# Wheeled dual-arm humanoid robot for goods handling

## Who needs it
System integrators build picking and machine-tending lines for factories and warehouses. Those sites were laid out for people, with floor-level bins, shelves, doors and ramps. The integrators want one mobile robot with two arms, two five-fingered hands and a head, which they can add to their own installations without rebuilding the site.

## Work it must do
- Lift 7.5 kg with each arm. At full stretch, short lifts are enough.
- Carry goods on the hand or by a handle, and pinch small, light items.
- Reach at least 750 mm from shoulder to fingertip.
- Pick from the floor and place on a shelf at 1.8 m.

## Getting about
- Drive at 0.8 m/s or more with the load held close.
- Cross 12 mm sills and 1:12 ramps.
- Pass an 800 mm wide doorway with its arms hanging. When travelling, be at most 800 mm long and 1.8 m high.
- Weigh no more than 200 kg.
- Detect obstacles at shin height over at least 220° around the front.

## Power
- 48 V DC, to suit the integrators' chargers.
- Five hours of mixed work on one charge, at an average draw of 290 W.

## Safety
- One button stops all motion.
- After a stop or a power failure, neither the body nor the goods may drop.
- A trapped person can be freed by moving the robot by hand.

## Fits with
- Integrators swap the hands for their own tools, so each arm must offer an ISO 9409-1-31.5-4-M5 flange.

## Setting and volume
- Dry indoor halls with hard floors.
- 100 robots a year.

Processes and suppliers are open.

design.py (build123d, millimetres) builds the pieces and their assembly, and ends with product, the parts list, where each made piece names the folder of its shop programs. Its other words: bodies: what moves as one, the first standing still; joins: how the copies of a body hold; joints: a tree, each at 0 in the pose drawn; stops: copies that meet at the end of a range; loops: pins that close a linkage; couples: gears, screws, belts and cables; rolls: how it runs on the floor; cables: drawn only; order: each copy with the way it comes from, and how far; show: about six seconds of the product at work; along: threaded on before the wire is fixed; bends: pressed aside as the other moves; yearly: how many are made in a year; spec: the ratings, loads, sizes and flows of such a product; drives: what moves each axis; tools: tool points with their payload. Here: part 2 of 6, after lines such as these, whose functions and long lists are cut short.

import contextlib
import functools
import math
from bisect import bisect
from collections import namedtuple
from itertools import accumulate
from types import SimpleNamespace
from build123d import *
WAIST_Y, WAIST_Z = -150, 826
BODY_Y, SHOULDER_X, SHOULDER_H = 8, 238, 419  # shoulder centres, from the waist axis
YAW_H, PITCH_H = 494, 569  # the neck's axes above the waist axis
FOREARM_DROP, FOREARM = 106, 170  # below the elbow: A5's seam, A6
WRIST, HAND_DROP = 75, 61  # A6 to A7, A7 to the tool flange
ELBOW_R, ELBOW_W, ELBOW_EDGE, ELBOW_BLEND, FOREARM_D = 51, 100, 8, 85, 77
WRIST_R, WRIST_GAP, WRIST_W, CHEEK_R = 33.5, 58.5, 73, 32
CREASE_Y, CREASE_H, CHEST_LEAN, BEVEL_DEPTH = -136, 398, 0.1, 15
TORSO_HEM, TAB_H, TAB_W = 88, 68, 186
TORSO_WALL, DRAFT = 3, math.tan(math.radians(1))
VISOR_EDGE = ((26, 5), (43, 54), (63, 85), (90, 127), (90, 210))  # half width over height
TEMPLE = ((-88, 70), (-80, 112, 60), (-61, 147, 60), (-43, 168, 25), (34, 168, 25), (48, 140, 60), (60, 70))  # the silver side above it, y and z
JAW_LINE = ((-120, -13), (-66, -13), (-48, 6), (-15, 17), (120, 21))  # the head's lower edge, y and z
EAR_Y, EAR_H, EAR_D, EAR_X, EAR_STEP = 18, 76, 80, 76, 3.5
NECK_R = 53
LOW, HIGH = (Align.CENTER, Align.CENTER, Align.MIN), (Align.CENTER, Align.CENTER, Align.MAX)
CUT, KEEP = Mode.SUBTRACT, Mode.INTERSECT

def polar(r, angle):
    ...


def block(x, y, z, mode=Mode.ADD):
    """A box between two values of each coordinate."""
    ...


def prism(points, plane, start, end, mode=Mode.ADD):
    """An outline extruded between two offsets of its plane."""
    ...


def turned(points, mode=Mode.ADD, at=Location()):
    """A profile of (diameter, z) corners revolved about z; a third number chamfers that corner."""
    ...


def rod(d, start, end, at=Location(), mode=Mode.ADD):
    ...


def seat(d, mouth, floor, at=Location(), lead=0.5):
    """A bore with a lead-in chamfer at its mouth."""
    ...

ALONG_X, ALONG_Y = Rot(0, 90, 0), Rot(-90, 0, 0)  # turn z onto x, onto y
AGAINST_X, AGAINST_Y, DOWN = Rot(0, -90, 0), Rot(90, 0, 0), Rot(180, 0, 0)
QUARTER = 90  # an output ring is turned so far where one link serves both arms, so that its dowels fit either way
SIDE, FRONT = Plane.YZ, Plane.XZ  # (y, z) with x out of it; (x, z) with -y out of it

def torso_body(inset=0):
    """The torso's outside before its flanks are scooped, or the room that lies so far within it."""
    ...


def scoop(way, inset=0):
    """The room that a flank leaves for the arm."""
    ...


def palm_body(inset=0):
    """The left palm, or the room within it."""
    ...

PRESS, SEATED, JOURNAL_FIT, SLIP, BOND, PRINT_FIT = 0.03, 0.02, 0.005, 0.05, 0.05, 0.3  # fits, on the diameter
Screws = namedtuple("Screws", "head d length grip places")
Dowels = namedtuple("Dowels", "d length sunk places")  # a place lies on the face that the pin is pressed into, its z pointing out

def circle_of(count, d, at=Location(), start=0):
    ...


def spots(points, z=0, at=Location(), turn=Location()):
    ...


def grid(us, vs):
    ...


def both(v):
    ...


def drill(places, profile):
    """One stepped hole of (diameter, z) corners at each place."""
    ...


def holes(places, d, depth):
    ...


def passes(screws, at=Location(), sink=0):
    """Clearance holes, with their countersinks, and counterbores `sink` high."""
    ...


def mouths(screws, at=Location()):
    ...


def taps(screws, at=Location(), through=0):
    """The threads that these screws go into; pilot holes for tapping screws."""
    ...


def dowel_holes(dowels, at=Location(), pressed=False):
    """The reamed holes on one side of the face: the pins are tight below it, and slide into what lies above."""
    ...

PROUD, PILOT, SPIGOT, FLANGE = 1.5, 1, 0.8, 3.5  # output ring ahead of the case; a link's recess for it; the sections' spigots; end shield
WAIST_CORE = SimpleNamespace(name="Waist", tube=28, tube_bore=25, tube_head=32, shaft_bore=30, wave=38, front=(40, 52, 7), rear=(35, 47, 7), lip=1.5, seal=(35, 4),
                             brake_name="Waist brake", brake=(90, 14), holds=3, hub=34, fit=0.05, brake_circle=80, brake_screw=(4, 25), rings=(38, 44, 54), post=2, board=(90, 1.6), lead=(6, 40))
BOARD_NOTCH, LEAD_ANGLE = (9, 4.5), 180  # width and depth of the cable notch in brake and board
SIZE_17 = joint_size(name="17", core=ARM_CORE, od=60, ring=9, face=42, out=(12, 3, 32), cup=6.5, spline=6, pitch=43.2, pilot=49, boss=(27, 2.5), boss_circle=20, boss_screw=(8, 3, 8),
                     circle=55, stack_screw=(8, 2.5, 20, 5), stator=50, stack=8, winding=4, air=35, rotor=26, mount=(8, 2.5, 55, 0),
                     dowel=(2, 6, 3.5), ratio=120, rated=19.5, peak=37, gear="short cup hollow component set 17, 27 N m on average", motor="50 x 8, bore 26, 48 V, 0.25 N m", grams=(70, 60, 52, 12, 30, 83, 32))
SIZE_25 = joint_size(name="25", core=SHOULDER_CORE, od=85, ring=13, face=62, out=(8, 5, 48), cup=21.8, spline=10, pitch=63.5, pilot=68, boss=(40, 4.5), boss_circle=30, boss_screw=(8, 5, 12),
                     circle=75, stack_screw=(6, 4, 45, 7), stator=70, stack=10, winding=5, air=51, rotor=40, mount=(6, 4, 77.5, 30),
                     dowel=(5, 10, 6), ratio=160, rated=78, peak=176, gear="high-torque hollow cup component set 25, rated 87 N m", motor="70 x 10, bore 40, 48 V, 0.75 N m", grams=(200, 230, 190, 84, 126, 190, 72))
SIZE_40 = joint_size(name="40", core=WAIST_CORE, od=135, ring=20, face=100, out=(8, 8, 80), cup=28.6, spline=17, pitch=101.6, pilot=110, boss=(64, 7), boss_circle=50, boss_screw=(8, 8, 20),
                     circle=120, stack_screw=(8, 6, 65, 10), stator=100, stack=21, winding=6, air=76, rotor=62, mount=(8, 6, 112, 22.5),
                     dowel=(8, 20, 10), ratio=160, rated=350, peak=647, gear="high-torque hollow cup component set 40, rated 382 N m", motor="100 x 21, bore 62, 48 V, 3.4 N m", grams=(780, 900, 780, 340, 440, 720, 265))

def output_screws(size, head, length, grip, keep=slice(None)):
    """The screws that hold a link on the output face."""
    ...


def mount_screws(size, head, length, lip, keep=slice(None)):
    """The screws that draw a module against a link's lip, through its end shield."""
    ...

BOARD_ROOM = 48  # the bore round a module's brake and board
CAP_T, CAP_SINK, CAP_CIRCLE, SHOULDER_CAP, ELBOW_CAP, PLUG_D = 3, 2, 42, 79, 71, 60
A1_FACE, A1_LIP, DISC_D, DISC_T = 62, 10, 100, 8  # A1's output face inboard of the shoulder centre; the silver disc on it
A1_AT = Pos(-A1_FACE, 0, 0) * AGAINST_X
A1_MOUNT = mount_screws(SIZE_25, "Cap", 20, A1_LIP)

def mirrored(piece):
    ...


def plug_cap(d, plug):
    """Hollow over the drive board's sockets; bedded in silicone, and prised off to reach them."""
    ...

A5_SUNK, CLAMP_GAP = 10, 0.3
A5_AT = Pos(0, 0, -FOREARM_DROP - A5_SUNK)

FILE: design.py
# ---- wrist; origin on A6
WRIST_TOP, V_TIP, WRIST_CHEEK_TOP, WRIST_OPENING = FOREARM - FOREARM_DROP, 13, 52, 49
A5_BELOW = Pos(0, 0, FOREARM) * A5_AT
A5_SCREWS = output_screws(SIZE_17, "Cap", 16, 10, slice(1, None, 2))
A6_AT = Pos(WRIST_GAP / 2 + PILOT, 0, 0) * AGAINST_X
A6_SCREWS = output_screws(SIZE_17, "Sunk", 12, WRIST_W / 2 - WRIST_GAP / 2 - PILOT, slice(0, None, 2))
A7_FACE, A7_BACK, CROSS_WAIST = 27, 36, (26, 22)
A7_AT = Pos(0, -A7_FACE, -WRIST) * ALONG_Y
WRIST_MOUNT = mount_screws(SIZE_17, "Cap", 12, 4)
WRIST_CHEEK_SCREWS = Screws("Sunk", 3, 10, 4, [Pos(-WRIST_GAP / 2 - 4, y, 45) * AGAINST_X for y in both(9)])
WRIST_CABLE = Pos(-WRIST_GAP / 2, 0, 41) * AGAINST_X
WRIST_BUSH = (56, 61, 3.5)  # in the cross; the inner cheek's journal turns in it, so that both cheeks carry the hand
WRIST_BUSH_AT = Pos(0.5 - WRIST_GAP / 2, 0, 0) * ALONG_X
WRIST_CHEEK_DOWELS = Dowels(3, 8, 5.5, [Pos(-WRIST_GAP / 2, y, 47) * AGAINST_X for y in both(15.5)])


@functools.cache
def wrist_skin():
    with BuildPart() as body:
        with BuildSketch(FRONT):
            with BuildLine():
                Polyline((FOREARM_D / 2, 50), (FOREARM_D / 2, WRIST_TOP), (0, WRIST_TOP), (0, V_TIP), (CHEEK_R, V_TIP))
                TangentArc((FOREARM_D / 2, 50), (CHEEK_R, V_TIP), tangent=(0, -1))
            make_face()
        revolve(axis=Axis.Z)
        with BuildPart() as discs:
            rod(2 * CHEEK_R, -WRIST_W / 2, WRIST_W / 2, ALONG_X)
            fillet(discs.edges().filter_by(GeomType.CIRCLE), 5)
    return body.part


def make_wrist_fork():
    with BuildPart() as fork:
        add(wrist_skin())
        block((-50, -WRIST_GAP / 2), both(50), (-50, WRIST_CHEEK_TOP), CUT)
        rod(2 * WRIST_R + 2, -50, WRIST_GAP / 2, ALONG_X, CUT)
        rod(SIZE_17.face + SLIP, 0, PILOT, A6_AT, CUT)
        dowel_holes(SIZE_17.dowels, A6_AT)
        rod(8, 0, WRIST_W, ALONG_X, CUT)
        seat(SIZE_17.od + 1, A5_SUNK, PILOT, A5_BELOW)
        rod(SIZE_17.face + SLIP, 0, PILOT, A5_BELOW, CUT)
        dowel_holes(SIZE_17.dowels, A5_BELOW * Rot(0, 0, LEAD_ANGLE))
        rod(10, 0, -17, A5_BELOW, CUT)
        holes([WRIST_CABLE], 6, WRIST_GAP / 2)
        passes(A5_SCREWS, A5_BELOW, sink=20)
        passes(A6_SCREWS, A6_AT)
        taps(WRIST_CHEEK_SCREWS)
        dowel_holes(WRIST_CHEEK_DOWELS, pressed=True)
    return fork.part


def make_wrist_cheek():
    """The fork's inner cheek, with a journal in the cross, and open over A6's sockets."""
    with BuildPart() as cheek:
        add(wrist_skin())
        block((-50, -WRIST_GAP / 2), both(50), (-50, WRIST_CHEEK_TOP - 0.1), KEEP)
        turned([(0, -0.5), (WRIST_BUSH[0] - 2 * SLIP, -0.5), (WRIST_BUSH[0] - 2 * SLIP, WRIST_BUSH[2], 0.4), (0, WRIST_BUSH[2])], at=WRIST_BUSH_AT)
        rod(WRIST_OPENING, 0, 50, AGAINST_X, CUT)
        with BuildSketch(SIDE.offset(WRIST_BUSH[2] + 0.5 - WRIST_GAP / 2)):  # the cable's groove
            with Locations((0, 30)):
                SlotCenterToCenter(22, 7, rotation=90)
        extrude(amount=-WRIST_BUSH[2] - 4, mode=CUT)
        dowel_holes(WRIST_CHEEK_DOWELS)
        passes(WRIST_CHEEK_SCREWS, sink=8)
    return cheek.part


def make_left_wrist_cross():
    """Two barrels at right angles, for the A6 and A7 modules."""
    half, front, (waist_x, waist_y) = WRIST_GAP / 2 - 0.5, PROUD - A7_FACE, CROSS_WAIST
    with BuildPart() as cross:
        with BuildSketch(SIDE) as side:
            Circle(WRIST_R)
            Polygon((waist_y, 0), (-waist_y, 0), (-waist_y, -34), (front, -42), (front, -120), (A7_BACK, -120), (A7_BACK, -52), (waist_y, -36), align=None)
            fillet([v for v in side.vertices() if abs(abs(v.X) - waist_y) < 0.01 and v.Y < 0], 9)
        extrude(amount=WRIST_R + 5, both=True)
        with BuildSketch(FRONT) as face:
            with Locations((0, -WRIST)):
                Circle(WRIST_R)
            Polygon((half, 40), (-half, 40), (-half, -30), (-waist_x, -38), (-waist_x, -WRIST), (waist_x, -WRIST), (waist_x, -38), (half, -30), align=None)
            fillet([v for v in face.vertices() if abs(abs(v.X) - waist_x) < 0.01], 12)
        extrude(amount=50, both=True, mode=KEEP)
        for at in (A6_AT, A7_AT):
            seat(SIZE_17.od + SLIP, PROUD, SIZE_17.rear, at)
            rod(BOARD_ROOM, 0, 70, at, CUT)
            passes(WRIST_MOUNT, at, sink=20)
        seat(WRIST_BUSH[1], 0, WRIST_BUSH[2], WRIST_BUSH_AT, 0.3)
    return cross.part


def make_wrist_bush():
    """Pressed in, which takes half the journal's play."""
    bore, outside, long = WRIST_BUSH
    with BuildPart() as bush:
        turned([(bore, 0, 0.3), (outside + SLIP, 0), (outside + SLIP, long, 0.3), (bore, long)])
    return bush.part


def make_right_wrist_cross():
    return mirrored(make_left_wrist_cross())


def make_wrist_plug():
    with BuildPart() as plug:
        add(plug_cap(2 * WRIST_R - 3, BOARD_ROOM))
        rod(8, -2, CAP_T, mode=CUT)  # the cable's way in
    return plug.part


# ---- hand bracket and force sensor; origin on A7
BRACKET_FACE, BRACKET_R, CUFF_D, CUFF_TOP, CUFF_END, SENSOR_D, SENSOR_H = 33, 33, 78, 35, 56, 50, 15.5
A7_HERE = Pos(0, 0, WRIST) * A7_AT
A7_SCREWS = output_screws(SIZE_17, "Sunk", 12, BRACKET_FACE - A7_FACE)
SIGHT_HOLE = Pos(0, -BRACKET_FACE, -24) * AGAINST_Y, 3  # over the module's zero mark: place, diameter
SENSOR_TOP = CUFF_END + 0.5 - SENSOR_H
SENSOR_SCREWS = Screws("Sunk", 4, 12, SENSOR_TOP - CUFF_TOP, circle_of(4, 38, Pos(0, 0, -CUFF_TOP), 45))
# The tool flange is ISO 9409-1-31.5-4-M5.
TOOL_SCREWS = Screws("Sunk", 5, 10, HAND_DROP - CUFF_END - 0.5, [p * DOWN for p in circle_of(4, 31.5, Pos(0, 0, -HAND_DROP), 45)])
STUB_D, STUB_L, COLLAR_D, COLLAR_L = 19, 16, 40, 30
COLLAR_SCREWS = Screws("Sunk", 3, 16, (COLLAR_D - STUB_D) / 2 - 0.5, [Rot(0, 0, a) * Pos(COLLAR_D / 2 - 0.5, 0, -7) * ALONG_X for a in (45, 135, 225, 315)])


def make_hand_bracket():
    blend = 4.5
    x = math.sqrt((BRACKET_R + blend) ** 2 - (CUFF_TOP - blend) ** 2)
    with BuildPart() as bracket:
        rod(2 * BRACKET_R, -BRACKET_FACE, PILOT - A7_FACE, ALONG_Y)
        fillet(bracket.edges().filter_by(GeomType.CIRCLE).sort_by(Axis.Y)[0], 4)
        with BuildSketch(FRONT.offset(BRACKET_FACE)):
            Polygon((0, 0), (-x, blend - CUFF_TOP), (-x, -CUFF_TOP), (x, -CUFF_TOP), (x, blend - CUFF_TOP), align=None)
            with Locations(*[(u, blend - CUFF_TOP) for u in both(x)]):
                Circle(blend, mode=CUT)
        extrude(amount=A7_FACE - PILOT - BRACKET_FACE)
        rod(CUFF_D, -CUFF_END, -CUFF_TOP)
        block(both(50), (-50, -BRACKET_FACE), (-70, 0), CUT)
        seat(SENSOR_D + 1, -CUFF_END, -SENSOR_TOP)
        rod(SIZE_17.face + SLIP, 0, PILOT, A7_HERE, CUT)
        dowel_holes(SIZE_17.dowels, A7_HERE * Rot(0, 0, QUARTER))
        rod(8, 0, BRACKET_FACE, AGAINST_Y, CUT)
        holes([SIGHT_HOLE[0]], SIGHT_HOLE[1], BRACKET_FACE - A7_FACE + PILOT)
        passes(A7_SCREWS, A7_HERE)
        passes(SENSOR_SCREWS)
    return bracket.part


def make_force_sensor():
    with BuildPart() as sensor:
        turned([(0, -SENSOR_TOP), (SENSOR_D, -SENSOR_TOP, 0.5), (SENSOR_D, -SENSOR_TOP - SENSOR_H, 0.5), (20, -SENSOR_TOP - SENSOR_H), (20, 3 - SENSOR_TOP - SENSOR_H), (0, 3 - SENSOR_TOP - SENSOR_H)])
        holes(mouths(SENSOR_SCREWS), SENSOR_SCREWS.d, 7)
        holes(mouths(TOOL_SCREWS), TOOL_SCREWS.d, 7)
    return sensor.part


def make_hand_adapter():
    top, end = -SENSOR_TOP - SENSOR_H, -HAND_DROP - STUB_L
    with BuildPart() as adapter:
        turned([(0, top + 2), (20 - SLIP, top + 2, 0.4), (20 - SLIP, top), (SENSOR_D - 1, top, 0.3), (SENSOR_D - 1, -HAND_DROP, 0.5), (STUB_D, -HAND_DROP), (STUB_D, end, 1), (0, end)])
        passes(TOOL_SCREWS)
        rod(5, end, top + 2, mode=CUT)  # the sensor's lead
        with Locations(*[Pos(0, 0, -HAND_DROP - 7) * Rot(0, 0, a) * ALONG_X for a in (45, 135)]):
            Cylinder(COLLAR_SCREWS.d / 2, STUB_D + 2, mode=CUT)
    return adapter.part


# ================================================================ hands
# Drawn for the left hand about the tool flange: the back faces +x
FINGERS = {"index": (-33, 150), "middle": (-11, 152), "ring": (11, 150), "little": (33, 138)}  # y, and depth of the knuckle
KNUCKLE_X, FINGER_W, TONGUE_W, LINK_T, PLAY = -7, 19, 8, 1.5, 0.25
PROXIMAL, MIDDLE, TIP = 35, 31, 31
FINGER_BEND, CRANK, LEVER = 80, 6, 9  # each joint's travel; the coupling link's cranks; the servo rod's offset
LINK_PALM = polar(CRANK, 180 - FINGER_BEND / 2)  # from the knuckle
LINK_MIDDLE, LINK_EYE = polar(CRANK, FINGER_BEND / 2), 6  # from the middle joint; the eye round that pin
ROD_PIN = (LEVER, LEVER * math.tan(math.radians(FINGER_BEND / 2)))
STROKE = 2 * ROD_PIN[1]
SERVO_W, SERVO_L, SERVO_FOOT, ROD_D, PIN_D, PIN_L = 12, 40, 18, 4, 2, 18
PIN_SEAT, PIN_FREE, PIN_REAMER = PIN_D + 0.2, PIN_D + 0.03, PIN_D + 0.05  # a pin is bonded in the first hole, and turns in the second, which the reamer trues
SERVO_END = SERVO_FOOT + SERVO_L
SERVO_PIVOT, SERVO_SWAY = (LEVER, SERVO_END - 3), 2.5  # the servo swings on a pin, so that its rod takes no side load; the room for that
PALM_SPLIT, PAD_X = KNUCKLE_X + LEVER + SERVO_W / 2, -15
BACK_SCREWS = Screws("Tapping", 2.2, 13, 6, [Pos(PALM_SPLIT + 6, y, -z) * ALONG_X for y, z in ((-22, 124), (22, 124), (33, 56))])
THUMB_AT, THUMB_SWING, THUMB_TILT, THUMB_OUT, THUMB_L = Pos(-9, -34, -69), -10, 38, (15, 14), 56
SWING_CASE = ((-6, 6), (-6, 18), (-20, -1))  # about the thumb's swing axis
THUMB_FLEX = Pos(0, -THUMB_OUT[0], THUMB_OUT[1]) * Rot(-THUMB_TILT, 0, 0)
FLEX_CASE, THUMB_W, SPLINE_D, HORN = ((-4, 7.5), (-5, 5), (-28, 5)), 15, 4, (11, 4, 2.5)  # a servo's cross horn: span, width, thickness
FLEX_HORN = Pos(THUMB_W / 2 + 1, 0, 0) * ALONG_X
HORN_SCREWS = Screws("Cap", 2, 6, 1.5, [Pos(0, 0, HORN[2] + 1.5)])
HAND_PLUG_AT = Rot(0, 0, -90) * Pos(COLLAR_D / 2 - 1, 0, -20) * ALONG_X * Rot(0, 0, -55)
BACK_GROOVE = ((60, -109), (30, -109, 10), (30, -48, 24)), ((26, -52, 20), (26, -116, 15), (60, -116))  # half of its outer and inner edge, y and z
HAND_BOARD = ((PALM_SPLIT - 4, PALM_SPLIT), (-12, 18), (-76, -42))
FINGER_PAD, PAD_R = (10, 13, 2), 3  # rubber: width, length, thickness; its corners
TIP_PAD_AT, MIDDLE_PAD_AT = Pos(-7, 0, -12) * AGAINST_X, Pos(-7, 0, -17.5) * AGAINST_X
# Each thumb axis has a pin opposite its servo, so that the servo's shaft is not bent.
THUMB_TOP, THUMB_LUG = 26, (10, 6.7)  # the thumb base's height; the palm's lug over it
SWING_PIN = Dowels(4, 12, THUMB_LUG[1] + 0.3 + 5, [THUMB_AT * Pos(0, 0, THUMB_TOP + 0.3 + THUMB_LUG[1])])
FLEX_PIN = Dowels(3, 8, 7.5, [Pos(-THUMB_W / 2 - 4.2, 0, 0) * AGAINST_X])


def pin_hole(at, d, half):
    rod(d, -half, half, Pos(at[0], 0, at[1]) * ALONG_Y, CUT)


def roomy(box, play=PRINT_FIT / 2):
    return [(a - play, b + play) for a, b in box]


def pad_zone(mode):
    prism([(-18, -46, 8), (42, -42, 8), (42, -122, 10), (-38, -134, 10), (-38, -78, 4), (-18, -78, 2)], SIDE, -40, PAD_X, mode)


def finger_rooms():
    for y, depth in FINGERS.values():
        block((-40, PALM_SPLIT + 2), (y - 11.01, y + 11.01) if abs(y) < 20 else sorted((y - math.copysign(11, y), y + math.copysign(30, y))), (-200, 14 - depth), CUT)


def finger_frame(play, top, mode=Mode.ADD):
    """A knuckle's neck, spine and ears, which lie in the palm."""
    block((-6, top), both(TONGUE_W / 2 + play), (12, SERVO_FOOT + 1), mode)
    block((-6, top), both(SERVO_W / 2 + play), (SERVO_FOOT - 0.3, SERVO_END + play), mode)
    block((-3, top), both(PIN_L / 2 + play), (SERVO_END - 7 - play, SERVO_END + play), mode)


def make_knuckle():
    """Carries a finger and its servo; the hand's back bears on its posts and ears."""
    top, bed = LEVER + SERVO_W / 2, LEVER - SERVO_W / 2 - PRINT_FIT
    with BuildPart() as lug:
        finger_frame(0, top)
        block((bed, top), both(PIN_L), (0, 14), CUT)
        block((bed, top), both(SERVO_W / 2 + PLAY), (SERVO_FOOT - 0.5, SERVO_END), CUT)
        block((LEVER - ROD_D / 2 - PRINT_FIT, top), both(ROD_D / 2 + PLAY), (0, SERVO_FOOT), CUT)
        prism([(3.5, 14), (-8.2, 14), (-8.2, 1.5, 2), (-2.5, -3.5, 2), (3.5, -3.5, 3.4)], FRONT, -TONGUE_W / 2, TONGUE_W / 2)
        block((-10, 5), both(LINK_T / 2 + PLAY), (-5, 8), CUT)
        pin_hole((0, 0), PIN_FREE, 5)
        for spot in (LINK_PALM, SERVO_PIVOT):
            pin_hole(spot, PIN_SEAT, PIN_L)
    return lug.part


def make_left_palm():
    with BuildPart() as palm:
        add(palm_body())
        block((PALM_SPLIT, 50), both(60), (-200, -34), CUT)
        rod(COLLAR_D, -COLLAR_L, 0)
        seat(STUB_D + PRINT_FIT, 0, -COLLAR_L)
        pad_zone(CUT)
        finger_rooms()
        block((-40, PALM_SPLIT), (-70, -21), (THUMB_AT.position.Z - 1, -40), CUT)  # the thumb's room
        rod(THUMB_LUG[0], -THUMB_LUG[1], 0, SWING_PIN.places[0])
        rod(SWING_PIN.d + 0.2, -THUMB_LUG[1], 12, SWING_PIN.places[0], CUT)
        with Locations(THUMB_AT):
            x, y, z = roomy(SWING_CASE)
            block((x[0], 20), y, (z[0], 0), CUT)
        block(*roomy(HAND_BOARD), CUT)
        block((-4, PALM_SPLIT), (-4, 4), (-44, -28), CUT)
        block((PALM_SPLIT - 4, PALM_SPLIT), (-17, 39), (-92, -75), CUT)  # the servos' leads
        for y, depth in FINGERS.values():
            with Locations((KNUCKLE_X, y, -depth)):
                finger_frame(PRINT_FIT / 2, 20, CUT)
                block((LEVER - SERVO_W / 2 - SERVO_SWAY, 20), both(SERVO_W / 2 + PRINT_FIT / 2), (SERVO_FOOT - 0.5, SERVO_END + 0.5), CUT)
        passes(COLLAR_SCREWS._replace(grip=COLLAR_SCREWS.grip + 1), sink=2)
        taps(BACK_SCREWS)
        drill([HAND_PLUG_AT], [(12, 3), (12, 0), (8, 0), (8, -12)])
    return palm.part


def make_left_hand_back():
    with BuildPart() as back:
        add(palm_body())
        block((PALM_SPLIT, 50), both(60), (-200, -34.2), KEEP)
        with BuildPart(mode=Mode.SUBTRACT):
            add(palm_body(2.5))
            block(both(50), both(60), (-146, -38), KEEP)
            for z in (-56, -82, -97, -124, -135):  # ribs, which hold the board and the knuckles down
                block(both(50), both(60), (z - 3.5, z + 3.5), CUT)
        with BuildPart(mode=CUT):
            outer, inner = ([*edge, *[(-y, *rest) for y, *rest in edge[::-1]]] for edge in (BACK_GROOVE[0], BACK_GROOVE[1][::-1]))
            prism(outer + inner[::-1], SIDE, PALM_SPLIT + 5, 50)
            add(palm_body(1), mode=CUT)
        finger_rooms()
        for y, depth in FINGERS.values():
            block((PALM_SPLIT, PALM_SPLIT + SERVO_SWAY), (y - SERVO_W / 2 - PLAY, y + SERVO_W / 2 + PLAY), (SERVO_FOOT - 0.5 - depth, SERVO_END + 0.5 - depth), CUT)
        passes(BACK_SCREWS, sink=20)
    return back.part


def make_left_palm_pad():
    with BuildPart() as pad:
        add(palm_body())
        pad_zone(KEEP)
    return pad.part


def make_right_palm():
    return mirrored(make_left_palm())


def make_right_hand_back():
    return mirrored(make_left_hand_back())


def make_right_palm_pad():
    return mirrored(make_left_palm_pad())


def make_proximal_phalanx():
    """About the knuckle; the servo's rod is pinned to its lever."""
    reach = math.hypot(*ROD_PIN)
    with BuildPart() as phalanx:
        with BuildSketch(FRONT):
            Circle(6.5)
            with Locations((0, -PROXIMAL)):
                Circle(6.5)
            Polygon((6.4, 0), (-6.4, 0), (-9, -13), (-9, 11 - PROXIMAL), (-6.4, -PROXIMAL), (6.4, -PROXIMAL), (8, 8 - PROXIMAL), (8, -6), align=None)
            with Locations(polar(reach / 2, FINGER_BEND / 2)):
                SlotCenterToCenter(reach, 6.4, rotation=FINGER_BEND / 2)
        extrude(amount=FINGER_W / 2, both=True)
        pin_hole(ROD_PIN, PIN_FREE, FINGER_W)
        prism([(20, 20), (-20, 20), (-20, -14), (-5.5, -14), (-5.5, 13 - PROXIMAL), (-20, 13 - PROXIMAL), (-20, -50), (20, -50), (20, 10 - PROXIMAL), (5.5, 10 - PROXIMAL), (5.5, -9), (20, -9)],
              FRONT, -TONGUE_W / 2 - PLAY, TONGUE_W / 2 + PLAY, CUT)
        for z in (0, -PROXIMAL):
            pin_hole((0, z), PIN_SEAT, FINGER_W)
        pin_hole(LINK_PALM, 3.4, FINGER_W)  # the link's pins go in through these
        pin_hole((LINK_MIDDLE[0], LINK_MIDDLE[1] - PROXIMAL), 2.4, FINGER_W)
    return phalanx.part


def pad_body(thick, wide, start, end):
    """A stretch of finger with rounded edges."""
    with BuildSketch(Plane.XY.offset(-start), mode=Mode.PRIVATE) as section:
        RectangleRounded(thick, wide, 4)
    extrude(section.sketch, amount=start - end)


def tenon(z):
    """Carries the fingertip."""
    block(both(3.5), both(TONGUE_W / 2), (z - 4, z + 6))
    pin_hole((0, z), PIN_SEAT, FINGER_W)


def pad_sketch(play=0):
    wide, long, _ = FINGER_PAD
    with BuildSketch(mode=Mode.PRIVATE) as sketch:
        RectangleRounded(long + play, wide + play, PAD_R)
    return sketch.sketch


def pad_seat(at):
    extrude(at * pad_sketch(PRINT_FIT), amount=FINGER_PAD[2] + 1, mode=CUT)


def make_finger_pad():
    with BuildPart() as pad:
        extrude(pad_sketch(), amount=FINGER_PAD[2])
    return pad.part


def make_middle_phalanx():
    with BuildPart() as phalanx:
        pad_body(16, FINGER_W, 9, MIDDLE - 5)
        prism([(-4, 3.8, 3), (3, 4.5), (LINK_MIDDLE[0] + 2.6, LINK_MIDDLE[1] + 3, 2.4), (7.2, -10), (-4, -10)], FRONT, -TONGUE_W / 2, TONGUE_W / 2)
        rod(LINK_EYE, -TONGUE_W / 2, TONGUE_W / 2, Pos(LINK_MIDDLE[0], 0, LINK_MIDDLE[1]) * ALONG_Y)
        block(both(10), both(LINK_T / 2 + PLAY), (-8, 10), CUT)
        pin_hole((0, 0), PIN_FREE, 5)
        pin_hole(LINK_MIDDLE, PIN_SEAT, 5)
        tenon(-MIDDLE)
        pad_seat(MIDDLE_PAD_AT)
    return phalanx.part


def make_fingertip():
    with BuildPart() as tip:
        for z, thick, wide, r in ((4.9, 15, FINGER_W - 0.5, 4), (-8, 17, FINGER_W, 5), (-19, 15.5, 18, 6), (-27, 11, 14, 5), (-TIP, 5, 8, 2.2)):
            with BuildSketch(Plane.XY.offset(z)):
                RectangleRounded(thick, wide, r)
        loft()
        block(*roomy((both(3.5), both(TONGUE_W / 2), (-4.1, 5))), CUT)
        pin_hole((0, 0), PIN_SEAT, FINGER_W)
        pad_seat(TIP_PAD_AT)
    return tip.part


LINK_L = math.hypot(LINK_MIDDLE[0] - LINK_PALM[0], PROXIMAL)
LINK_AT = Pos(LINK_PALM[0], LINK_T / 2, LINK_PALM[1]) * AGAINST_Y * Rot(0, 0, math.degrees(math.atan2(-PROXIMAL, LINK_MIDDLE[0] - LINK_PALM[0])))


def make_finger_link():
    with BuildPart() as link:
        with BuildSketch():
            with Locations((LINK_L / 2, 0)):
                SlotCenterToCenter(LINK_L, 3)
            with Locations((0, 0), (LINK_L, 0)):
                Circle(2.4)
                Circle(PIN_FREE / 2, mode=CUT)
        extrude(amount=LINK_T)
    return link.part


def make_finger_servo():
    with BuildPart() as case:
        block((LEVER - SERVO_W / 2, LEVER + SERVO_W / 2), both(SERVO_W / 2), (SERVO_FOOT, SERVO_END))
        fillet(case.edges().filter_by(Axis.Z), 1.5)
        turned([(0, SERVO_FOOT), (ROD_D + 0.1, SERVO_FOOT), (ROD_D + 0.1, SERVO_FOOT + 18 - STROKE), (7.1, SERVO_FOOT + 18 - STROKE), (7.1, SERVO_FOOT + 20), (0, SERVO_FOOT + 20)], CUT, Pos(LEVER, 0, 0))
        pin_hole(SERVO_PIVOT, PIN_D + SLIP, SERVO_W)
    return case.part


def make_finger_servo_rod():
    with BuildPart() as plunger:
        rod(ROD_D, ROD_PIN[1] - 2.2, SERVO_FOOT + 20, Pos(LEVER, 0, 0))
        rod(7, SERVO_FOOT + 18, SERVO_FOOT + 20, Pos(LEVER, 0, 0))
        pin_hole(ROD_PIN, PIN_D - SEATED, ROD_D)
    return plunger.part


def make_swing_servo():
    with BuildPart() as case:
        block(*SWING_CASE)
        rod(SPLINE_D + 0.1, -8, 0, mode=CUT)
    return case.part


def make_flex_servo():
    with BuildPart() as case:
        block(*FLEX_CASE)
        rod(SPLINE_D + 0.1, FLEX_CASE[0][1] - 7, 10, ALONG_X, CUT)
    return case.part


def horn(at, play, mode, arms=(0, 90)):
    with BuildSketch(Plane(at), mode=Mode.PRIVATE) as section:
        for angle in arms:
            SlotOverall(HORN[0] + play, HORN[1] + play, rotation=angle)
    extrude(section.sketch, amount=HORN[2], mode=mode)


def make_servo_spline(arms=(0, 90)):
    """The output shaft and the metal horn on its teeth, as one; z = 0 lies 1 outside the case"""
    with BuildPart() as spline:
        rod(SPLINE_D, -8, 0)
        horn(Location(), 0, Mode.ADD, arms)
        holes(mouths(HORN_SCREWS), HORN_SCREWS.d, 6)
    return spline.part


def make_left_thumb_base():
    """A fork that swings the thumb across the palm; the flex servo's horn slides into a slot of one cheek, and the other holds a pin."""
    x, pin = THUMB_W / 2 + 1, THUMB_FLEX * FLEX_PIN.places[0]
    cheek = [(0, 0), (0, 24), (-THUMB_OUT[0] - 8, 22, 6.5), (-THUMB_OUT[0] - 8, 6, 6.5)]
    with BuildPart() as base:
        turned([(0, 0), (18, 0, 1), (18, 6), (11, 7), (11, THUMB_TOP, 1), (0, THUMB_TOP)])
        prism(cheek, SIDE, x, x + 4)
        prism(cheek, SIDE, pin.position.X, -THUMB_W / 2 - PLAY)
        block((-x, x + 1), (-4, 0), (0, 24))
        rod(17.5, -THUMB_W / 2 - PLAY, x, THUMB_FLEX * ALONG_X, CUT)
        horn(Location(), 0.2, CUT)
        passes(HORN_SCREWS)
        rod(SWING_PIN.d + SLIP, HORN_SCREWS.places[0].position.Z, THUMB_TOP, mode=CUT)
        with BuildSketch(Plane(THUMB_FLEX * FLEX_HORN)):
            with Locations((0, -HORN[0] / 2)):
                SlotOverall(2 * HORN[0] + 0.2, HORN[1] + 0.2, rotation=90)
        extrude(amount=HORN[2], mode=CUT)
        passes(HORN_SCREWS, THUMB_FLEX * FLEX_HORN)
        holes([pin], FLEX_PIN.d + 0.2, 4.2)
    return base.part


def make_right_thumb_base():
    return mirrored(make_left_thumb_base())


def make_thumb():
    with BuildPart() as thumb:
        rod(16, -THUMB_W / 2, THUMB_W / 2, ALONG_X)
        with BuildSketch():
            RectangleRounded(THUMB_W, 15.8, 1.5)
        with BuildSketch(Plane.XY.offset(-30)):
            RectangleRounded(THUMB_W, 19, 1.5)
        with BuildSketch(Plane.XY.offset(5 - THUMB_L)):
            RectangleRounded(FINGER_W, 17, 4)
        loft(ruled=True)
        x, y, z = roomy(FLEX_CASE, 0.1)
        block((x[0], 20), y, z, CUT)
        rod(FLEX_PIN.d + SLIP, -THUMB_W / 2, x[0], ALONG_X, CUT)
        block(both(TONGUE_W / 2), both(3.5), (-THUMB_L - 4, 6 - THUMB_L))
        rod(PIN_SEAT, -10, 10, Pos(0, 0, -THUMB_L) * ALONG_X, CUT)
    return thumb.part


def make_hand_board():
    with BuildPart() as board:
        Box(*(b - a for a, b in HAND_BOARD))
    return board.part


def make_hand_plug():
    with BuildPart() as plug:
        turned([(0, -6), (8, -6), (8, 0), (11, 0), (11, 18, 1), (0, 18)])
        rod(9, 0, 22, Pos(0, 0, 12) * AGAINST_X)
    return plug.part


# ================================================================ waist; origin on its axis
DRUM_R, DRUM_X, DRUM_FLAT, DRUM_LIP = 80, 78, 68, 10
WAIST_IDLER = (100, 125, 13)
WAIST_AT = Pos(-DRUM_X - PROUD, 0, 0) * ALONG_X
WAIST_MOUNT = mount_screws(SIZE_40, "Cap", 25, DRUM_LIP)
HARNESS_X, HARNESS_WAY, HARNESS_D = 55, 18, 11
ARM_X, ARM_R, HUB_D, HUB_PILOT, HUB_BORE, ARM_SEAT = (107, 123), 72, 110, (50, 4), 26, 3
CARRIAGE_Y = (20, 45)
ARM_END = CARRIAGE_Y[0] + ARM_SEAT - WAIST_Y
IDLER_SCREWS = Screws("Cap", 8, 25, 7.5, circle_of(SIZE_40.out[0], SIZE_40.out[2], Pos(ARM_X[0] + 7.5, 0, 0) * ALONG_X, 22.5))
OUTPUT_SCREWS = IDLER_SCREWS._replace(length=50, grip=IDLER_SCREWS.grip + ARM_X[0] - DRUM_X - PROUD)
ARM_SCREWS = Screws("Cap", 8, 40, CARRIAGE_Y[1] - CARRIAGE_Y[0] - ARM_SEAT, [Pos(sum(ARM_X) / 2, CARRIAGE_Y[1] - WAIST_Y, z) * ALONG_Y for z in (-60, -34, 34, 60)])
CHEEK_X, CHEEK_BACK, CHEEK_BEVEL, CHEEK_WALL = (83.5, 132), 144, 8, 5.5
COVER_SCREWS = Screws("Sunk", 3, 16, CHEEK_X[1] - ARM_X[1], [Pos(CHEEK_X[1], y, way * z) * ALONG_X for y, z in ((-44, 37), (80, 52)) for way in (1, -1)])
FLOOR_TOP = TORSO_HEM + 15
DRUM_SCREWS = Screws("Cap", 8, 30, FLOOR_TOP - TORSO_HEM, spots(grid(both(60), both(52)), FLOOR_TOP))


def make_drum_blank():
    with BuildPart() as blank:
        with BuildSketch(SIDE):
            Circle(DRUM_R)
            Rectangle(2 * DRUM_FLAT, TORSO_HEM, align=(Align.CENTER, Align.MIN))
        extrude(amount=DRUM_X, both=True)
        fillet(blank.edges().filter_by(Axis.X).filter_by_position(Axis.Z, 10, TORSO_HEM - 10), 12)
    return blank.part


def make_waist_drum():
    lip = WAIST_AT.position.X + SIZE_40.rear
    with BuildPart() as drum:
        add(make_drum_blank())
        seat(SIZE_40.od + SLIP, -DRUM_X, lip, ALONG_X)
        seat(WAIST_IDLER[1] - PRESS, DRUM_X, DRUM_X - WAIST_IDLER[2], ALONG_X)
        rod(WAIST_IDLER[1] - 2, lip + DRUM_LIP, DRUM_X - WAIST_IDLER[2], ALONG_X, CUT)
        rod(WAIST_CORE.brake[0] + 4, 0, DRUM_X, ALONG_X, CUT)
        rod(HARNESS_WAY, 55, TORSO_HEM, Pos(HARNESS_X, 0, 0), CUT)
        passes(WAIST_MOUNT, WAIST_AT)
        taps(DRUM_SCREWS)
    return drum.part


def hub_end():
    """A hub's profile from its neck outward, with the pilot for the carriage arm."""
    return [(HUB_D, ARM_X[0], 0.5), (HUB_PILOT[0] - SLIP, ARM_X[0]), (HUB_PILOT[0] - SLIP, ARM_X[0] + HUB_PILOT[1] - 0.5, 0.5), (HUB_BORE, ARM_X[0] + HUB_PILOT[1] - 0.5, 0.5)]


def make_output_hub():
    """z is the distance from the robot's middle."""
    face, ring = DRUM_X + PROUD, 2 * DRUM_R - 2
    with BuildPart() as hub:
        turned([(HUB_BORE, face), (SIZE_40.face + SLIP, face), (SIZE_40.face + SLIP, face - PILOT, 0.3), (ring, face - PILOT, 0.5), (ring, CHEEK_X[0] - 0.5, 0.5), (HUB_D, CHEEK_X[0] - 0.5), *hub_end()])
        passes(OUTPUT_SCREWS, AGAINST_X)
        dowel_holes(SIZE_40.dowels, ALONG_X * WAIST_AT)
    return hub.part


def make_idler_hub():
    """z is the distance from the robot's middle."""
    start, journal, cup = DRUM_X - WAIST_IDLER[2], WAIST_IDLER[0] + PRESS, 60
    with BuildPart() as hub:
        turned([(HUB_BORE, ARM_X[0] - 4), (cup, ARM_X[0] - 4), (cup, start, 18), (journal, start, 0.5), (journal, DRUM_X), (journal + 5, DRUM_X), (journal + 5, DRUM_X + 2), (HUB_D, DRUM_X + 2, 0.5), *hub_end()])
        rod(HARNESS_D + 5, 0, HUB_D, Pos(0, 0, ARM_X[0] - 14) * ALONG_Y, CUT)
        taps(IDLER_SCREWS, AGAINST_X)
    return hub.part


def make_carriage_arm():
    """Reaches through a slot of the column; the harness lies in its groove."""
    with BuildPart() as arm:
        with BuildSketch(SIDE.offset(ARM_X[0])):
            Circle(ARM_R)
            Rectangle(ARM_END, 2 * ARM_R, align=(Align.MIN, Align.CENTER))
        extrude(amount=ARM_X[1] - ARM_X[0])
        prism([(70, -7, 6), (ARM_END + 1, -7), (ARM_END + 1, 7), (70, 7, 6)], SIDE, ARM_X[0], ARM_X[0] + 12, CUT)
        seat(HUB_PILOT[0], ARM_X[0], ARM_X[0] + HUB_PILOT[1], ALONG_X)
        rod(HUB_BORE, *ARM_X, ALONG_X, CUT)
        passes(IDLER_SCREWS, sink=10)
        taps(ARM_SCREWS)
        taps(COVER_SCREWS, through=ARM_X[1] - ARM_X[0])
    return arm.part

def make_waist_cheek():
    with BuildPart() as cheek:
        for inset, mode in ((0, Mode.ADD), (CHEEK_WALL, CUT)):
            with BuildPart(mode=mode) as body:
                with BuildSketch(SIDE.offset(CHEEK_X[0])):
                    Circle(DRUM_R - inset)
                    Rectangle(CHEEK_BACK, 2 * (DRUM_R - inset), align=(Align.MIN, Align.CENTER))
                extrude(amount=CHEEK_X[1] - CHEEK_X[0] - inset)
                if not inset:
                    chamfer([e for e in body.faces().sort_by(Axis.X)[-1].edges() if e.center().Y < CHEEK_BACK - 1], CHEEK_BEVEL)
        with Locations(*COVER_SCREWS.places):
            Cylinder(4, COVER_SCREWS.grip, align=HIGH)
        passes(COVER_SCREWS)
    return cheek.part


# ================================================================ torso
SPINE_AT = Pos(0, BODY_Y, 0)  # the side plates are drawn about the shoulders' upright plane
PLATE_X = SHOULDER_X - A1_FACE - SIZE_25.rear - A1_LIP
PLATE_T, PLATE_Y, PLATE_SEAT, SHELF, TRAY_T = 12, 68, 2, (363, 373), 3
PLATE_MID, TRAY_Y = PLATE_X + PLATE_T / 2, BODY_Y + PLATE_Y
PLATE_SCREWS = Screws("Cap", 6, 20, 6.5, spots([(PLATE_MID, y) for y in (-48, -16, 16, 48)], FLOOR_TOP - PLATE_SEAT - 6.5, turn=DOWN))
SHELF_SCREWS = Screws("Cap", 5, 16, 6, [Pos(PLATE_X + 6, y, sum(SHELF) / 2) * ALONG_X for y in both(52)])
TRAY_SCREWS = Screws("Button", 4, 12, TRAY_T, [Pos(PLATE_MID, PLATE_Y + TRAY_T, z) * ALONG_Y for z in (130, 235, 340)])
STANDOFF = (7, 15, 8)  # across flats, body, stud
FLANK_AT = [Pos(PLATE_X + PLATE_T, way * 59, 109) * ALONG_X for way in (1, -1)]  # in a side plate; the rear one is used
FLANK_SCREWS = Screws("Sunk", 4, 10, TORSO_WALL, [Pos(0, 0, STANDOFF[1] + TORSO_WALL)])
SHELF_Y, ANGLE, ANGLE_X, ANGLE_HOLE = (-112, 108), (20, 3, 16), 75, 14  # an angle: legs, wall, length
ANGLES_AT = [Pos(x, y, z) for x in both(ANGLE_X) for y, z in ((-92, FLOOR_TOP), (SHELF_Y[0], SHELF[1]))]
ANGLE_SCREWS = Screws("Button", 4, 10, ANGLE[1], [Pos(0, ANGLE_HOLE - 1, ANGLE[1])])
CHEST_SCREWS = Screws("Tapping", 2.9, 13, ANGLE[1], [Pos(0, ANGLE[1], ANGLE_HOLE) * ALONG_Y])
BACK_COVER_SCREWS = Screws("Sunk", 4, 25, 16.5, [Pos(x, SHELF_Y[1] + 16.5, sum(SHELF) / 2) * ALONG_Y for x in both(ANGLE_X)])
CAMERA, LENS_PITCH, CAMERA_HOLES = (90, 25, 25), 28, 22.5
CHEST_CAMERA_AT = Pos(0, -118.5, SHELF[1] + CAMERA[2] / 2)
WINDOW_OUT, WINDOW_IN, WINDOW_DEPTH = (102, 34, 376), (80, 14, 385), 14  # the chest's scoop: length, height, level
COMPUTER, COMPUTER_AT = (130, 62, 130), Pos(0, TRAY_Y, 190)
COMPUTER_SCREWS = Screws("Button", 4, 10, TRAY_T, [Pos(x, TRAY_T, z) * ALONG_Y for x, z in grid(both(50), both(50))])  # VESA 100
FAN, FANS_AT = (60, 25, 57), [Pos(x, TRAY_Y, 305) * AGAINST_Y for x in both(40)]
FAN_SCREWS = Screws("Button", 4, 10, TRAY_T, spots(grid(both(25), both(25)), -TRAY_T, turn=DOWN))
HUB_UNIT, HUB_UNIT_AT = (90, 44, 40), Pos(-12, -20, FLOOR_TOP)  # converter and fused outlets
PEDESTAL_D, PEDESTAL_FOOT, PEDESTAL_TOP, NECK_LIP = 76, (100, 6), 470, 4
YAW_AT = Pos(0, 0, YAW_H) * DOWN
YAW_MOUNT = mount_screws(SIZE_17, "Cap", 12, NECK_LIP, slice(1, None, 2))
PEDESTAL_SCREWS = Screws("Cap", 5, 14, PEDESTAL_FOOT[1], circle_of(4, 88, Pos(0, 0, SHELF[1] + PEDESTAL_FOOT[1]), 45))
OPENING_D, SEAM, HEM_Y = 114, 0.3, -80  # the back cover's hem rises to the rear from HEM_Y, for draft
VENTS = [(84, z) for z in (156, 172, 188)]


def unit_screws(size):
    """The two screws in the feet of a boxed unit."""
    return Screws("Cap", 4, 10, 2, spots(grid(both(size[0] / 2 + 6), [0]), 2))


def camera_screws(head, length, grip, back=False):
    return Screws(head, 3, length, grip, [Pos(x, CAMERA[1] + grip, 0) * ALONG_Y if back else Pos(x, CAMERA[1] / 2, -CAMERA[2] / 2 - grip) * DOWN for x in both(CAMERA_HOLES)])


CHEST_CAMERA_SCREWS = camera_screws("Cap", 14, SHELF[1] - SHELF[0])
SIDES = (Location(), Rot(0, 0, 180))


def make_torso_floor():
    edge = PLATE_X + PLATE_T + 5
    with BuildPart() as floor:
        prism([(-edge, -96, 20), (edge, -96, 20), (edge, TRAY_Y, 4), (-edge, TRAY_Y, 4)], Plane.XY, TORSO_HEM, FLOOR_TOP)
        for way, turn in zip((1, -1), SIDES):
            block((way * (PLATE_X - SLIP), way * (PLATE_X + PLATE_T + SLIP)), both(100), (FLOOR_TOP - PLATE_SEAT, FLOOR_TOP), CUT)
            passes(PLATE_SCREWS, SPINE_AT * turn, sink=7)
        rod(HARNESS_WAY, TORSO_HEM, FLOOR_TOP, Pos(HARNESS_X, 0, 0), CUT)
        passes(DRUM_SCREWS)
        for at in ANGLES_AT[::2]:
            taps(ANGLE_SCREWS, at, through=FLOOR_TOP - TORSO_HEM)
        taps(unit_screws(HUB_UNIT), HUB_UNIT_AT, through=FLOOR_TOP - TORSO_HEM)
    return floor.part


def make_torso_plate():
    """Carries a shoulder's A1 module; the same on both sides."""
    shoulder, top = Pos(SHOULDER_X, 0, SHOULDER_H) * A1_AT, SHOULDER_H + 52
    with BuildPart() as plate:
        prism([(-PLATE_Y, FLOOR_TOP - PLATE_SEAT), (PLATE_Y, FLOOR_TOP - PLATE_SEAT), (PLATE_Y, SHOULDER_H - 10, 40), (34, top, 30), (-34, top, 30), (-PLATE_Y, SHOULDER_H - 10, 40)], SIDE, PLATE_X, PLATE_X + PLATE_T)
        for low, high in ((135, 228), (244, 340)):
            prism([(-42, low, 16), (42, low, 16), (42, high, 16), (-42, high, 16)], SIDE, PLATE_X, PLATE_X + PLATE_T, CUT)
        seat(SIZE_25.od + SLIP, SIZE_25.rear + A1_LIP - PLATE_T, SIZE_25.rear, shoulder)
        rod(BOARD_ROOM + 2, 0, 100, shoulder, CUT)
        passes(A1_MOUNT, shoulder)
        passes(SHELF_SCREWS, sink=7)
        taps(PLATE_SCREWS)
        for turn in (Location(), Pos(2 * PLATE_MID, 0, 0) * Rot(0, 0, 180)):
            taps(TRAY_SCREWS, turn)
        holes(FLANK_AT, FLANK_SCREWS.d, PLATE_T)
    return plate.part


def make_torso_shelf():
    with BuildPart() as shelf:
        prism([(-PLATE_X, SHELF_Y[0], 6), (PLATE_X, SHELF_Y[0], 6), (PLATE_X, SHELF_Y[1], 6), (-PLATE_X, SHELF_Y[1], 6)], Plane.XY, *SHELF)
        rod(56, *SHELF, SPINE_AT, CUT)
        for way, turn in zip((1, -1), SIDES):
            prism([(way * 56, -26, 8), (way * 78, -26, 8), (way * 78, 42, 8), (way * 56, 42, 8)], Plane.XY, *SHELF, CUT)
            taps(SHELF_SCREWS, SPINE_AT * turn)
        prism([(-40, -86, 8), (40, -86, 8), (40, -56, 8), (-40, -56, 8)], Plane.XY, *SHELF, CUT)
        passes(CHEST_CAMERA_SCREWS, CHEST_CAMERA_AT)
        for screws, at in (*((ANGLE_SCREWS, at) for at in ANGLES_AT[1::2]), (PEDESTAL_SCREWS, SPINE_AT)):
            taps(screws, at, through=SHELF[1] - SHELF[0])
        taps(BACK_COVER_SCREWS)
    return shelf.part


def make_computer_tray():
    edge = PLATE_X + PLATE_T
    with BuildPart() as tray:
        prism([(-edge, 116, 5), (edge, 116, 5), (edge, 354, 5), (-edge, 354, 5)], FRONT, -TRAY_Y - TRAY_T, -TRAY_Y)
        for x in (0, -2 * PLATE_MID):
            passes(TRAY_SCREWS, Pos(x, BODY_Y, 0))
        passes(COMPUTER_SCREWS, COMPUTER_AT)
        for at in FANS_AT:
            rod(FAN[2], -TRAY_T, 0, at, CUT)
            passes(FAN_SCREWS, at)
    return tray.part


def make_computer():
    x, y, z = COMPUTER
    with BuildPart() as computer:
        block(both(x / 2), (-y, 0), both(z / 2))
        fillet(computer.edges().filter_by(Axis.Y), 6)
        with Locations(*[(10 * k, -y, 0) for k in range(-5, 6)]):
            Box(6, 36, z, mode=CUT)  # between the fins
        holes(mouths(COMPUTER_SCREWS), COMPUTER_SCREWS.d, 9)
    return computer.part


def make_fan():
    side, deep, duct = FAN
    with BuildPart() as fan:
        with BuildSketch():
            RectangleRounded(side, side, 4)
            Circle(duct / 2, mode=CUT)
        extrude(amount=deep)
        rod(31, 0, deep - 2)
        with PolarLocations(duct / 2 - 6.5, 3):
            Box(15, 3, 3, align=LOW)  # struts
        with Locations(*[at * Rot(50, 0, 0) for at in circle_of(7, duct - 16, Pos(0, 0, 14))]):
            Box(12, 18, 1)  # blades
        holes(mouths(FAN_SCREWS), FAN_SCREWS.d, deep)
    return fan.part


def make_unit(size):
    """A boxed electric unit with two feet and a row of terminals on top."""
    x, y, z = size
    with BuildPart() as unit:
        block(both(x / 2), both(y / 2), (0, z - 6))
        fillet(unit.edges().filter_by(Axis.Z), 2)
        block(both(x / 2 + 12), both(min(y / 2 - 2, 12)), (0, 2))
        block(both(x / 2 - 5), both(6), (z - 6, z))
        passes(unit_screws(size))
    return unit.part


def make_depth_camera():
    """It looks along -y from y = 0."""
    x, y, z = CAMERA
    with BuildPart() as camera:
        with BuildSketch(FRONT):
            RectangleRounded(x, z, 6)
        extrude(amount=-y)
        for k in (-1, 0, 1):
            turned([(0, 0), (13, 0), (13, 0.6), (7, 1.2), (0, 1.4)], at=Pos(k * LENS_PITCH, 0, 0) * AGAINST_Y)
        holes(mouths(camera_screws("Cap", 0, 0)) + mouths(camera_screws("Cap", 0, 0, True)), 3, 6)
    return camera.part


def make_neck_pedestal():
    (foot, thick), rear = PEDESTAL_FOOT, YAW_H - SIZE_17.rear
    with BuildPart() as pedestal:
        turned([(64, SHELF[1], 0.5), (foot, SHELF[1], 0.5), (foot, SHELF[1] + thick, 0.5), (PEDESTAL_D, SHELF[1] + thick), (PEDESTAL_D, PEDESTAL_TOP, 0.5), (SIZE_17.od + SLIP, PEDESTAL_TOP, 0.5),
                (SIZE_17.od + SLIP, rear), (BOARD_ROOM, rear), (BOARD_ROOM, rear - NECK_LIP), (64, rear - NECK_LIP)])
        passes(YAW_MOUNT, YAW_AT)
        passes(PEDESTAL_SCREWS)
    return pedestal.part


def make_cover_bracket():
    leg, wall, long = ANGLE
    with BuildPart() as bracket:
        prism([(0, 0), (leg, 0), (leg, wall), (wall, wall), (wall, leg), (0, leg)], SIDE, -long / 2, long / 2)
        passes(ANGLE_SCREWS)
        passes(CHEST_SCREWS)
    return bracket.part


def make_standoff():
    flats, body, stud = STANDOFF
    with BuildPart() as standoff:
        with BuildSketch():
            RegularPolygon(flats / 2, 6, major_radius=False)
        extrude(amount=body)
        rod(FLANK_SCREWS.d, -stud, 0)
        taps(FLANK_SCREWS, through=10)
    return standoff.part


def openings(mode):
    """For the shoulders and the neck."""
    rod(OPENING_D, -220, 220, Pos(0, BODY_Y, SHOULDER_H) * ALONG_X, mode)
    rod(OPENING_D, PEDESTAL_TOP, 580, SPINE_AT, mode)


def under_hem(mode):
    rear = 170
    prism([(HEM_Y - 10, TORSO_HEM - 10 * DRAFT), (rear, TORSO_HEM + (rear - HEM_Y) * DRAFT), (rear, 0), (HEM_Y - 10, 0)], SIDE, -220, 220, mode)


def chest_y(z):
    return CREASE_Y + CHEST_LEAN * (CREASE_H - z)


CHEST_STOP_AT = Plane((0, chest_y(170), 170), (1, 0, 0), (0, -1, -CHEST_LEAN)).location  # the stop button low on the chest


def chest_window(wall, mode):
    """The scoop in front of the camera, so much larger all round."""
    rims = []
    for (long, high, level), depth in ((WINDOW_OUT, wall / 2), (WINDOW_IN, WINDOW_DEPTH)):
        with BuildSketch(Plane((0, chest_y(level) + depth, level), (1, 0, 0), (0, -1, -CHEST_LEAN)), mode=Mode.PRIVATE) as rim:
            SlotOverall(long + 2 * wall, high + 2 * wall)
        rims.append(rim.sketch.face())
    loft(rims, ruled=True, mode=mode)


def boss(at, d, high):
    turned([(0, 0), (d, 0), (d + 2 * DRAFT * high, high), (0, high)], at=at)


def make_chest_cover():
    """The front half: it ends along the rims of the scoops, and is screwed on from inside."""
    tab, hem = TAB_W / 2, TORSO_HEM + 0.5
    with BuildPart() as cover:
        add(torso_body())
        add(torso_body(TORSO_WALL), mode=CUT)
        block(both(220), (BODY_Y - SEAM / 2, 200), (0, 600), CUT)
        for way in (1, -1):
            add(scoop(way), mode=CUT)
        prism([(-220, hem), (-tab, hem, 5), (-tab, TAB_H, 5), (tab, TAB_H, 5), (tab, hem, 5), (220, hem), (220, 0), (-220, 0)], FRONT, 0, 200, CUT)
        openings(CUT)
        chest_window(2, Mode.ADD)
        chest_window(0, CUT)
        drill([CHEST_STOP_AT], [(STOP_BUTTON[0] + 0.3, 1), (STOP_BUTTON[0] + 0.3, -2 * TORSO_WALL)])
        for at in ANGLES_AT:
            mouth = mouths(CHEST_SCREWS, at)[0]
            high = mouth.position.Y - chest_y(mouth.position.Z) - TORSO_WALL
            boss(mouth * DOWN, 6.5, high + 1)
            taps(CHEST_SCREWS, at, through=high)
    return cover.part


def make_back_cover():
    """The rear half, with the scoops, which reach forward into the front half."""
    with BuildPart() as cover:
        for inset, mode in ((0, Mode.ADD), (TORSO_WALL, CUT)):
            with BuildPart(mode=mode):
                add(torso_body(inset))
                for way in (1, -1):
                    add(scoop(way, inset), mode=CUT)
        with BuildPart(mode=CUT):
            block(both(220), (-200, BODY_Y + SEAM / 2), (0, 600))
            with BuildPart(mode=CUT):
                for way in (1, -1):
                    add(scoop(way, TORSO_WALL + 1))
                add(torso_body(TORSO_WALL + SEAM), mode=KEEP)
        under_hem(CUT)
        openings(CUT)
        for mouth in mouths(BACK_COVER_SCREWS):
            boss(mouth, 9, BACK_COVER_SCREWS.grip - 1)
        passes(BACK_COVER_SCREWS, sink=2)
        for turn, at in zip(SIDES, FLANK_AT):
            passes(FLANK_SCREWS._replace(grip=TORSO_WALL + 1), SPINE_AT * turn * at, sink=1)
        with BuildSketch(SIDE):
            with Locations(*VENTS):
                SlotOverall(22, 6)
        extrude(amount=200, both=True, mode=CUT)
        with BuildSketch(FRONT.offset(-100)):  # the fans' outlets
            with Locations(*grid(both(40), range(277, 334, 8))):
                SlotOverall(60, 4)
        extrude(amount=-40, mode=CUT)
    return cover.part


# ================================================================ neck and head
NECK_FLOOR, NECK_PLATE_T, NECK_WALL, PITCH_FACE, POST_T, POST_R = YAW_H - PITCH_H, 8, 3, 22, 9, 34
YAW_BELOW = Pos(0, 0, -PITCH_H) * YAW_AT
YAW_SCREWS = output_screws(SIZE_17, "Cap", 14, NECK_PLATE_T, slice(1, None, 2))
PITCH_AT = Pos(PITCH_FACE, 0, 0) * AGAINST_X
POST_X, POST_CABLE_H = PITCH_FACE - SIZE_17.rear + 2 - POST_T, 45
PITCH_MOUNT = mount_screws(SIZE_17, "Cap", 12, 4, slice(1, None, 2))
POST_SCREWS = Screws("Sunk", 4, 16, NECK_PLATE_T + PILOT, spots(grid([POST_X + POST_T / 2], both(16)), NECK_FLOOR - PILOT, turn=DOWN))
SLEEVE_SCREWS = Screws("Cap", 3, 10, 4, spots(grid([POST_X + POST_T / 2], both(7)), POST_R + 4))
LEVER_T, LEVER_HEAD, BRIDGE, WASHER = 8, (12, 16), (60, 66), (4.3, 9, 0.8)
PITCH_SCREWS = output_screws(SIZE_17, "Sunk", 12, LEVER_T - PILOT, slice(0, None, 2))
BRIDGE_SCREWS = Screws("Cap", 4, 16, BRIDGE[1] - BRIDGE[0] + WASHER[2], spots(grid([PITCH_FACE - PILOT + LEVER_HEAD[0] / 2], both(9)), BRIDGE[1] + WASHER[2]))
MAST_Y, EYE = (-78, -73), (22, 8, 12)
HEAD_CAMERA_AT, EYE_AT = Pos(0, MAST_Y[0] - CAMERA[1], 112), Pos(0, MAST_Y[0], 156)
HEAD_CAMERA_SCREWS = camera_screws("Cap", 10, MAST_Y[1] - MAST_Y[0], back=True)
EYE_SCREWS = Screws("Cap", 2.5, 10, MAST_Y[1] - MAST_Y[0], [Pos(x, MAST_Y[1] - MAST_Y[0], 0) * ALONG_Y for x in both(8)])
EAR_AT, EAR_T, INSERT = Pos(EAR_X, EAR_Y, EAR_H) * ALONG_X, 7, (4, 6)
EAR_SCREWS = Screws("Sunk", 3, 16, EAR_T - 0.5, [Pos(0, 0, EAR_T - 0.5)])
SHELL_SCREWS = Screws("Tapping", 2.9, 13, 4, [Pos(x, 34, sum(BRIDGE) / 2) * ALONG_Y for x in both(14)])


def make_neck_plate():
    with BuildPart() as plate:
        top, d = NECK_FLOOR + NECK_PLATE_T, 2 * (NECK_R - NECK_WALL) - 0.4
        turned([(12, NECK_FLOOR), (SIZE_17.face + SLIP, NECK_FLOOR), (SIZE_17.face + SLIP, NECK_FLOOR - PILOT, 0.3), (d, NECK_FLOOR - PILOT, 0.5), (d, top, 1), (12, top, 1)])
        passes(YAW_SCREWS, YAW_BELOW)
        dowel_holes(SIZE_17.dowels, YAW_BELOW)
        passes(POST_SCREWS)
    return plate.part


def make_neck_post():
    foot = NECK_FLOOR + NECK_PLATE_T
    with BuildPart() as post:
        prism([(-26, foot), (26, foot), (26, -38, 10), (POST_R, -18, 20), (POST_R, 15, 20), (15, POST_R, 8), (-15, POST_R, 8), (-POST_R, 15, 20), (-POST_R, -18, 20), (-26, -38, 10)], SIDE, POST_X, POST_X + POST_T)
        seat(SIZE_17.od + SLIP, SIZE_17.rear - 2, SIZE_17.rear, PITCH_AT)
        rod(BOARD_ROOM, 0, 70, PITCH_AT, CUT)
        rod(10, 0, 70, Pos(0, 0, -POST_CABLE_H) * PITCH_AT, CUT)
        passes(PITCH_MOUNT, PITCH_AT, sink=4)
        taps(POST_SCREWS)
        taps(SLEEVE_SCREWS, through=12)
    return post.part


def make_head_lever():
    with BuildPart() as lever:
        with BuildSketch(SIDE.offset(PITCH_FACE - PILOT)):
            Circle(24)
            Polygon((-22, 9), (22, 9), (15, 34), (15, BRIDGE[0]), (-15, BRIDGE[0]), (-15, 34), align=None)
        extrude(amount=LEVER_T)
        block((PITCH_FACE - PILOT, PITCH_FACE - PILOT + LEVER_HEAD[0]), both(15), (BRIDGE[0] - LEVER_HEAD[1], BRIDGE[0]))
        rod(SIZE_17.face + SLIP, 0, PILOT, PITCH_AT, CUT)
        rod(12, -LEVER_T, 0, PITCH_AT, CUT)
        passes(PITCH_SCREWS, PITCH_AT)
        dowel_holes(SIZE_17.dowels, PITCH_AT)
        taps(BRIDGE_SCREWS)
    return lever.part


def make_neck_sleeve():
    """A dome about the pitch axis, with a slot for the head's lever and cables."""
    hem, x = PEDESTAL_TOP + 10 - PITCH_H, POST_X + POST_T / 2
    with BuildPart() as sleeve:
        with BuildSketch(FRONT):
            for r, mode in ((NECK_R, Mode.ADD), (NECK_R - NECK_WALL, CUT)):
                Circle(r, mode=mode)
                Rectangle(2 * r, -hem, align=(Align.CENTER, Align.MAX), mode=mode)
            split(bisect_by=Plane.YZ)
        revolve(axis=Axis.Z)
        with BuildPart():
            block((x - 5, x + 5), both(13), (POST_R, NECK_R))
            Sphere(NECK_R - 1, mode=KEEP)
        prism([(0, 0), polar(70, 30), (0, 90), polar(70, 150)], SIDE, PITCH_FACE - 2, PITCH_FACE + LEVER_T + 8, CUT)
        block((PITCH_FACE - 2, PITCH_FACE + LEVER_T), both(25), (0, NECK_R), CUT)
        passes(SLEEVE_SCREWS, sink=20)
    return sleeve.part


def visor_zone(inset, mode):
    edge = [(x - inset, z + inset * (k == 0), 6) for k, (x, z) in enumerate(VISOR_EDGE)]
    temple = [(y + math.copysign(inset, y), z + inset * (z > 130), *r) for y, z, *r in TEMPLE]
    with BuildPart(mode=Mode.PRIVATE) as zone:
        prism([*edge, *[(-x, z, r) for x, z, r in edge[::-1]]], FRONT, -130, 130)
        for way in (1, -1):
            prism(temple, SIDE, way * 40, way * 100, CUT)
    add(zone.part, mode=mode)


def under_jaw():
    prism([JAW_LINE[0], *[(y, z, 12) for y, z in JAW_LINE[1:-1]], JAW_LINE[-1], (120, -40), (-120, -40)], SIDE, -100, 100, CUT)
    Sphere(NECK_R + 2, mode=CUT)
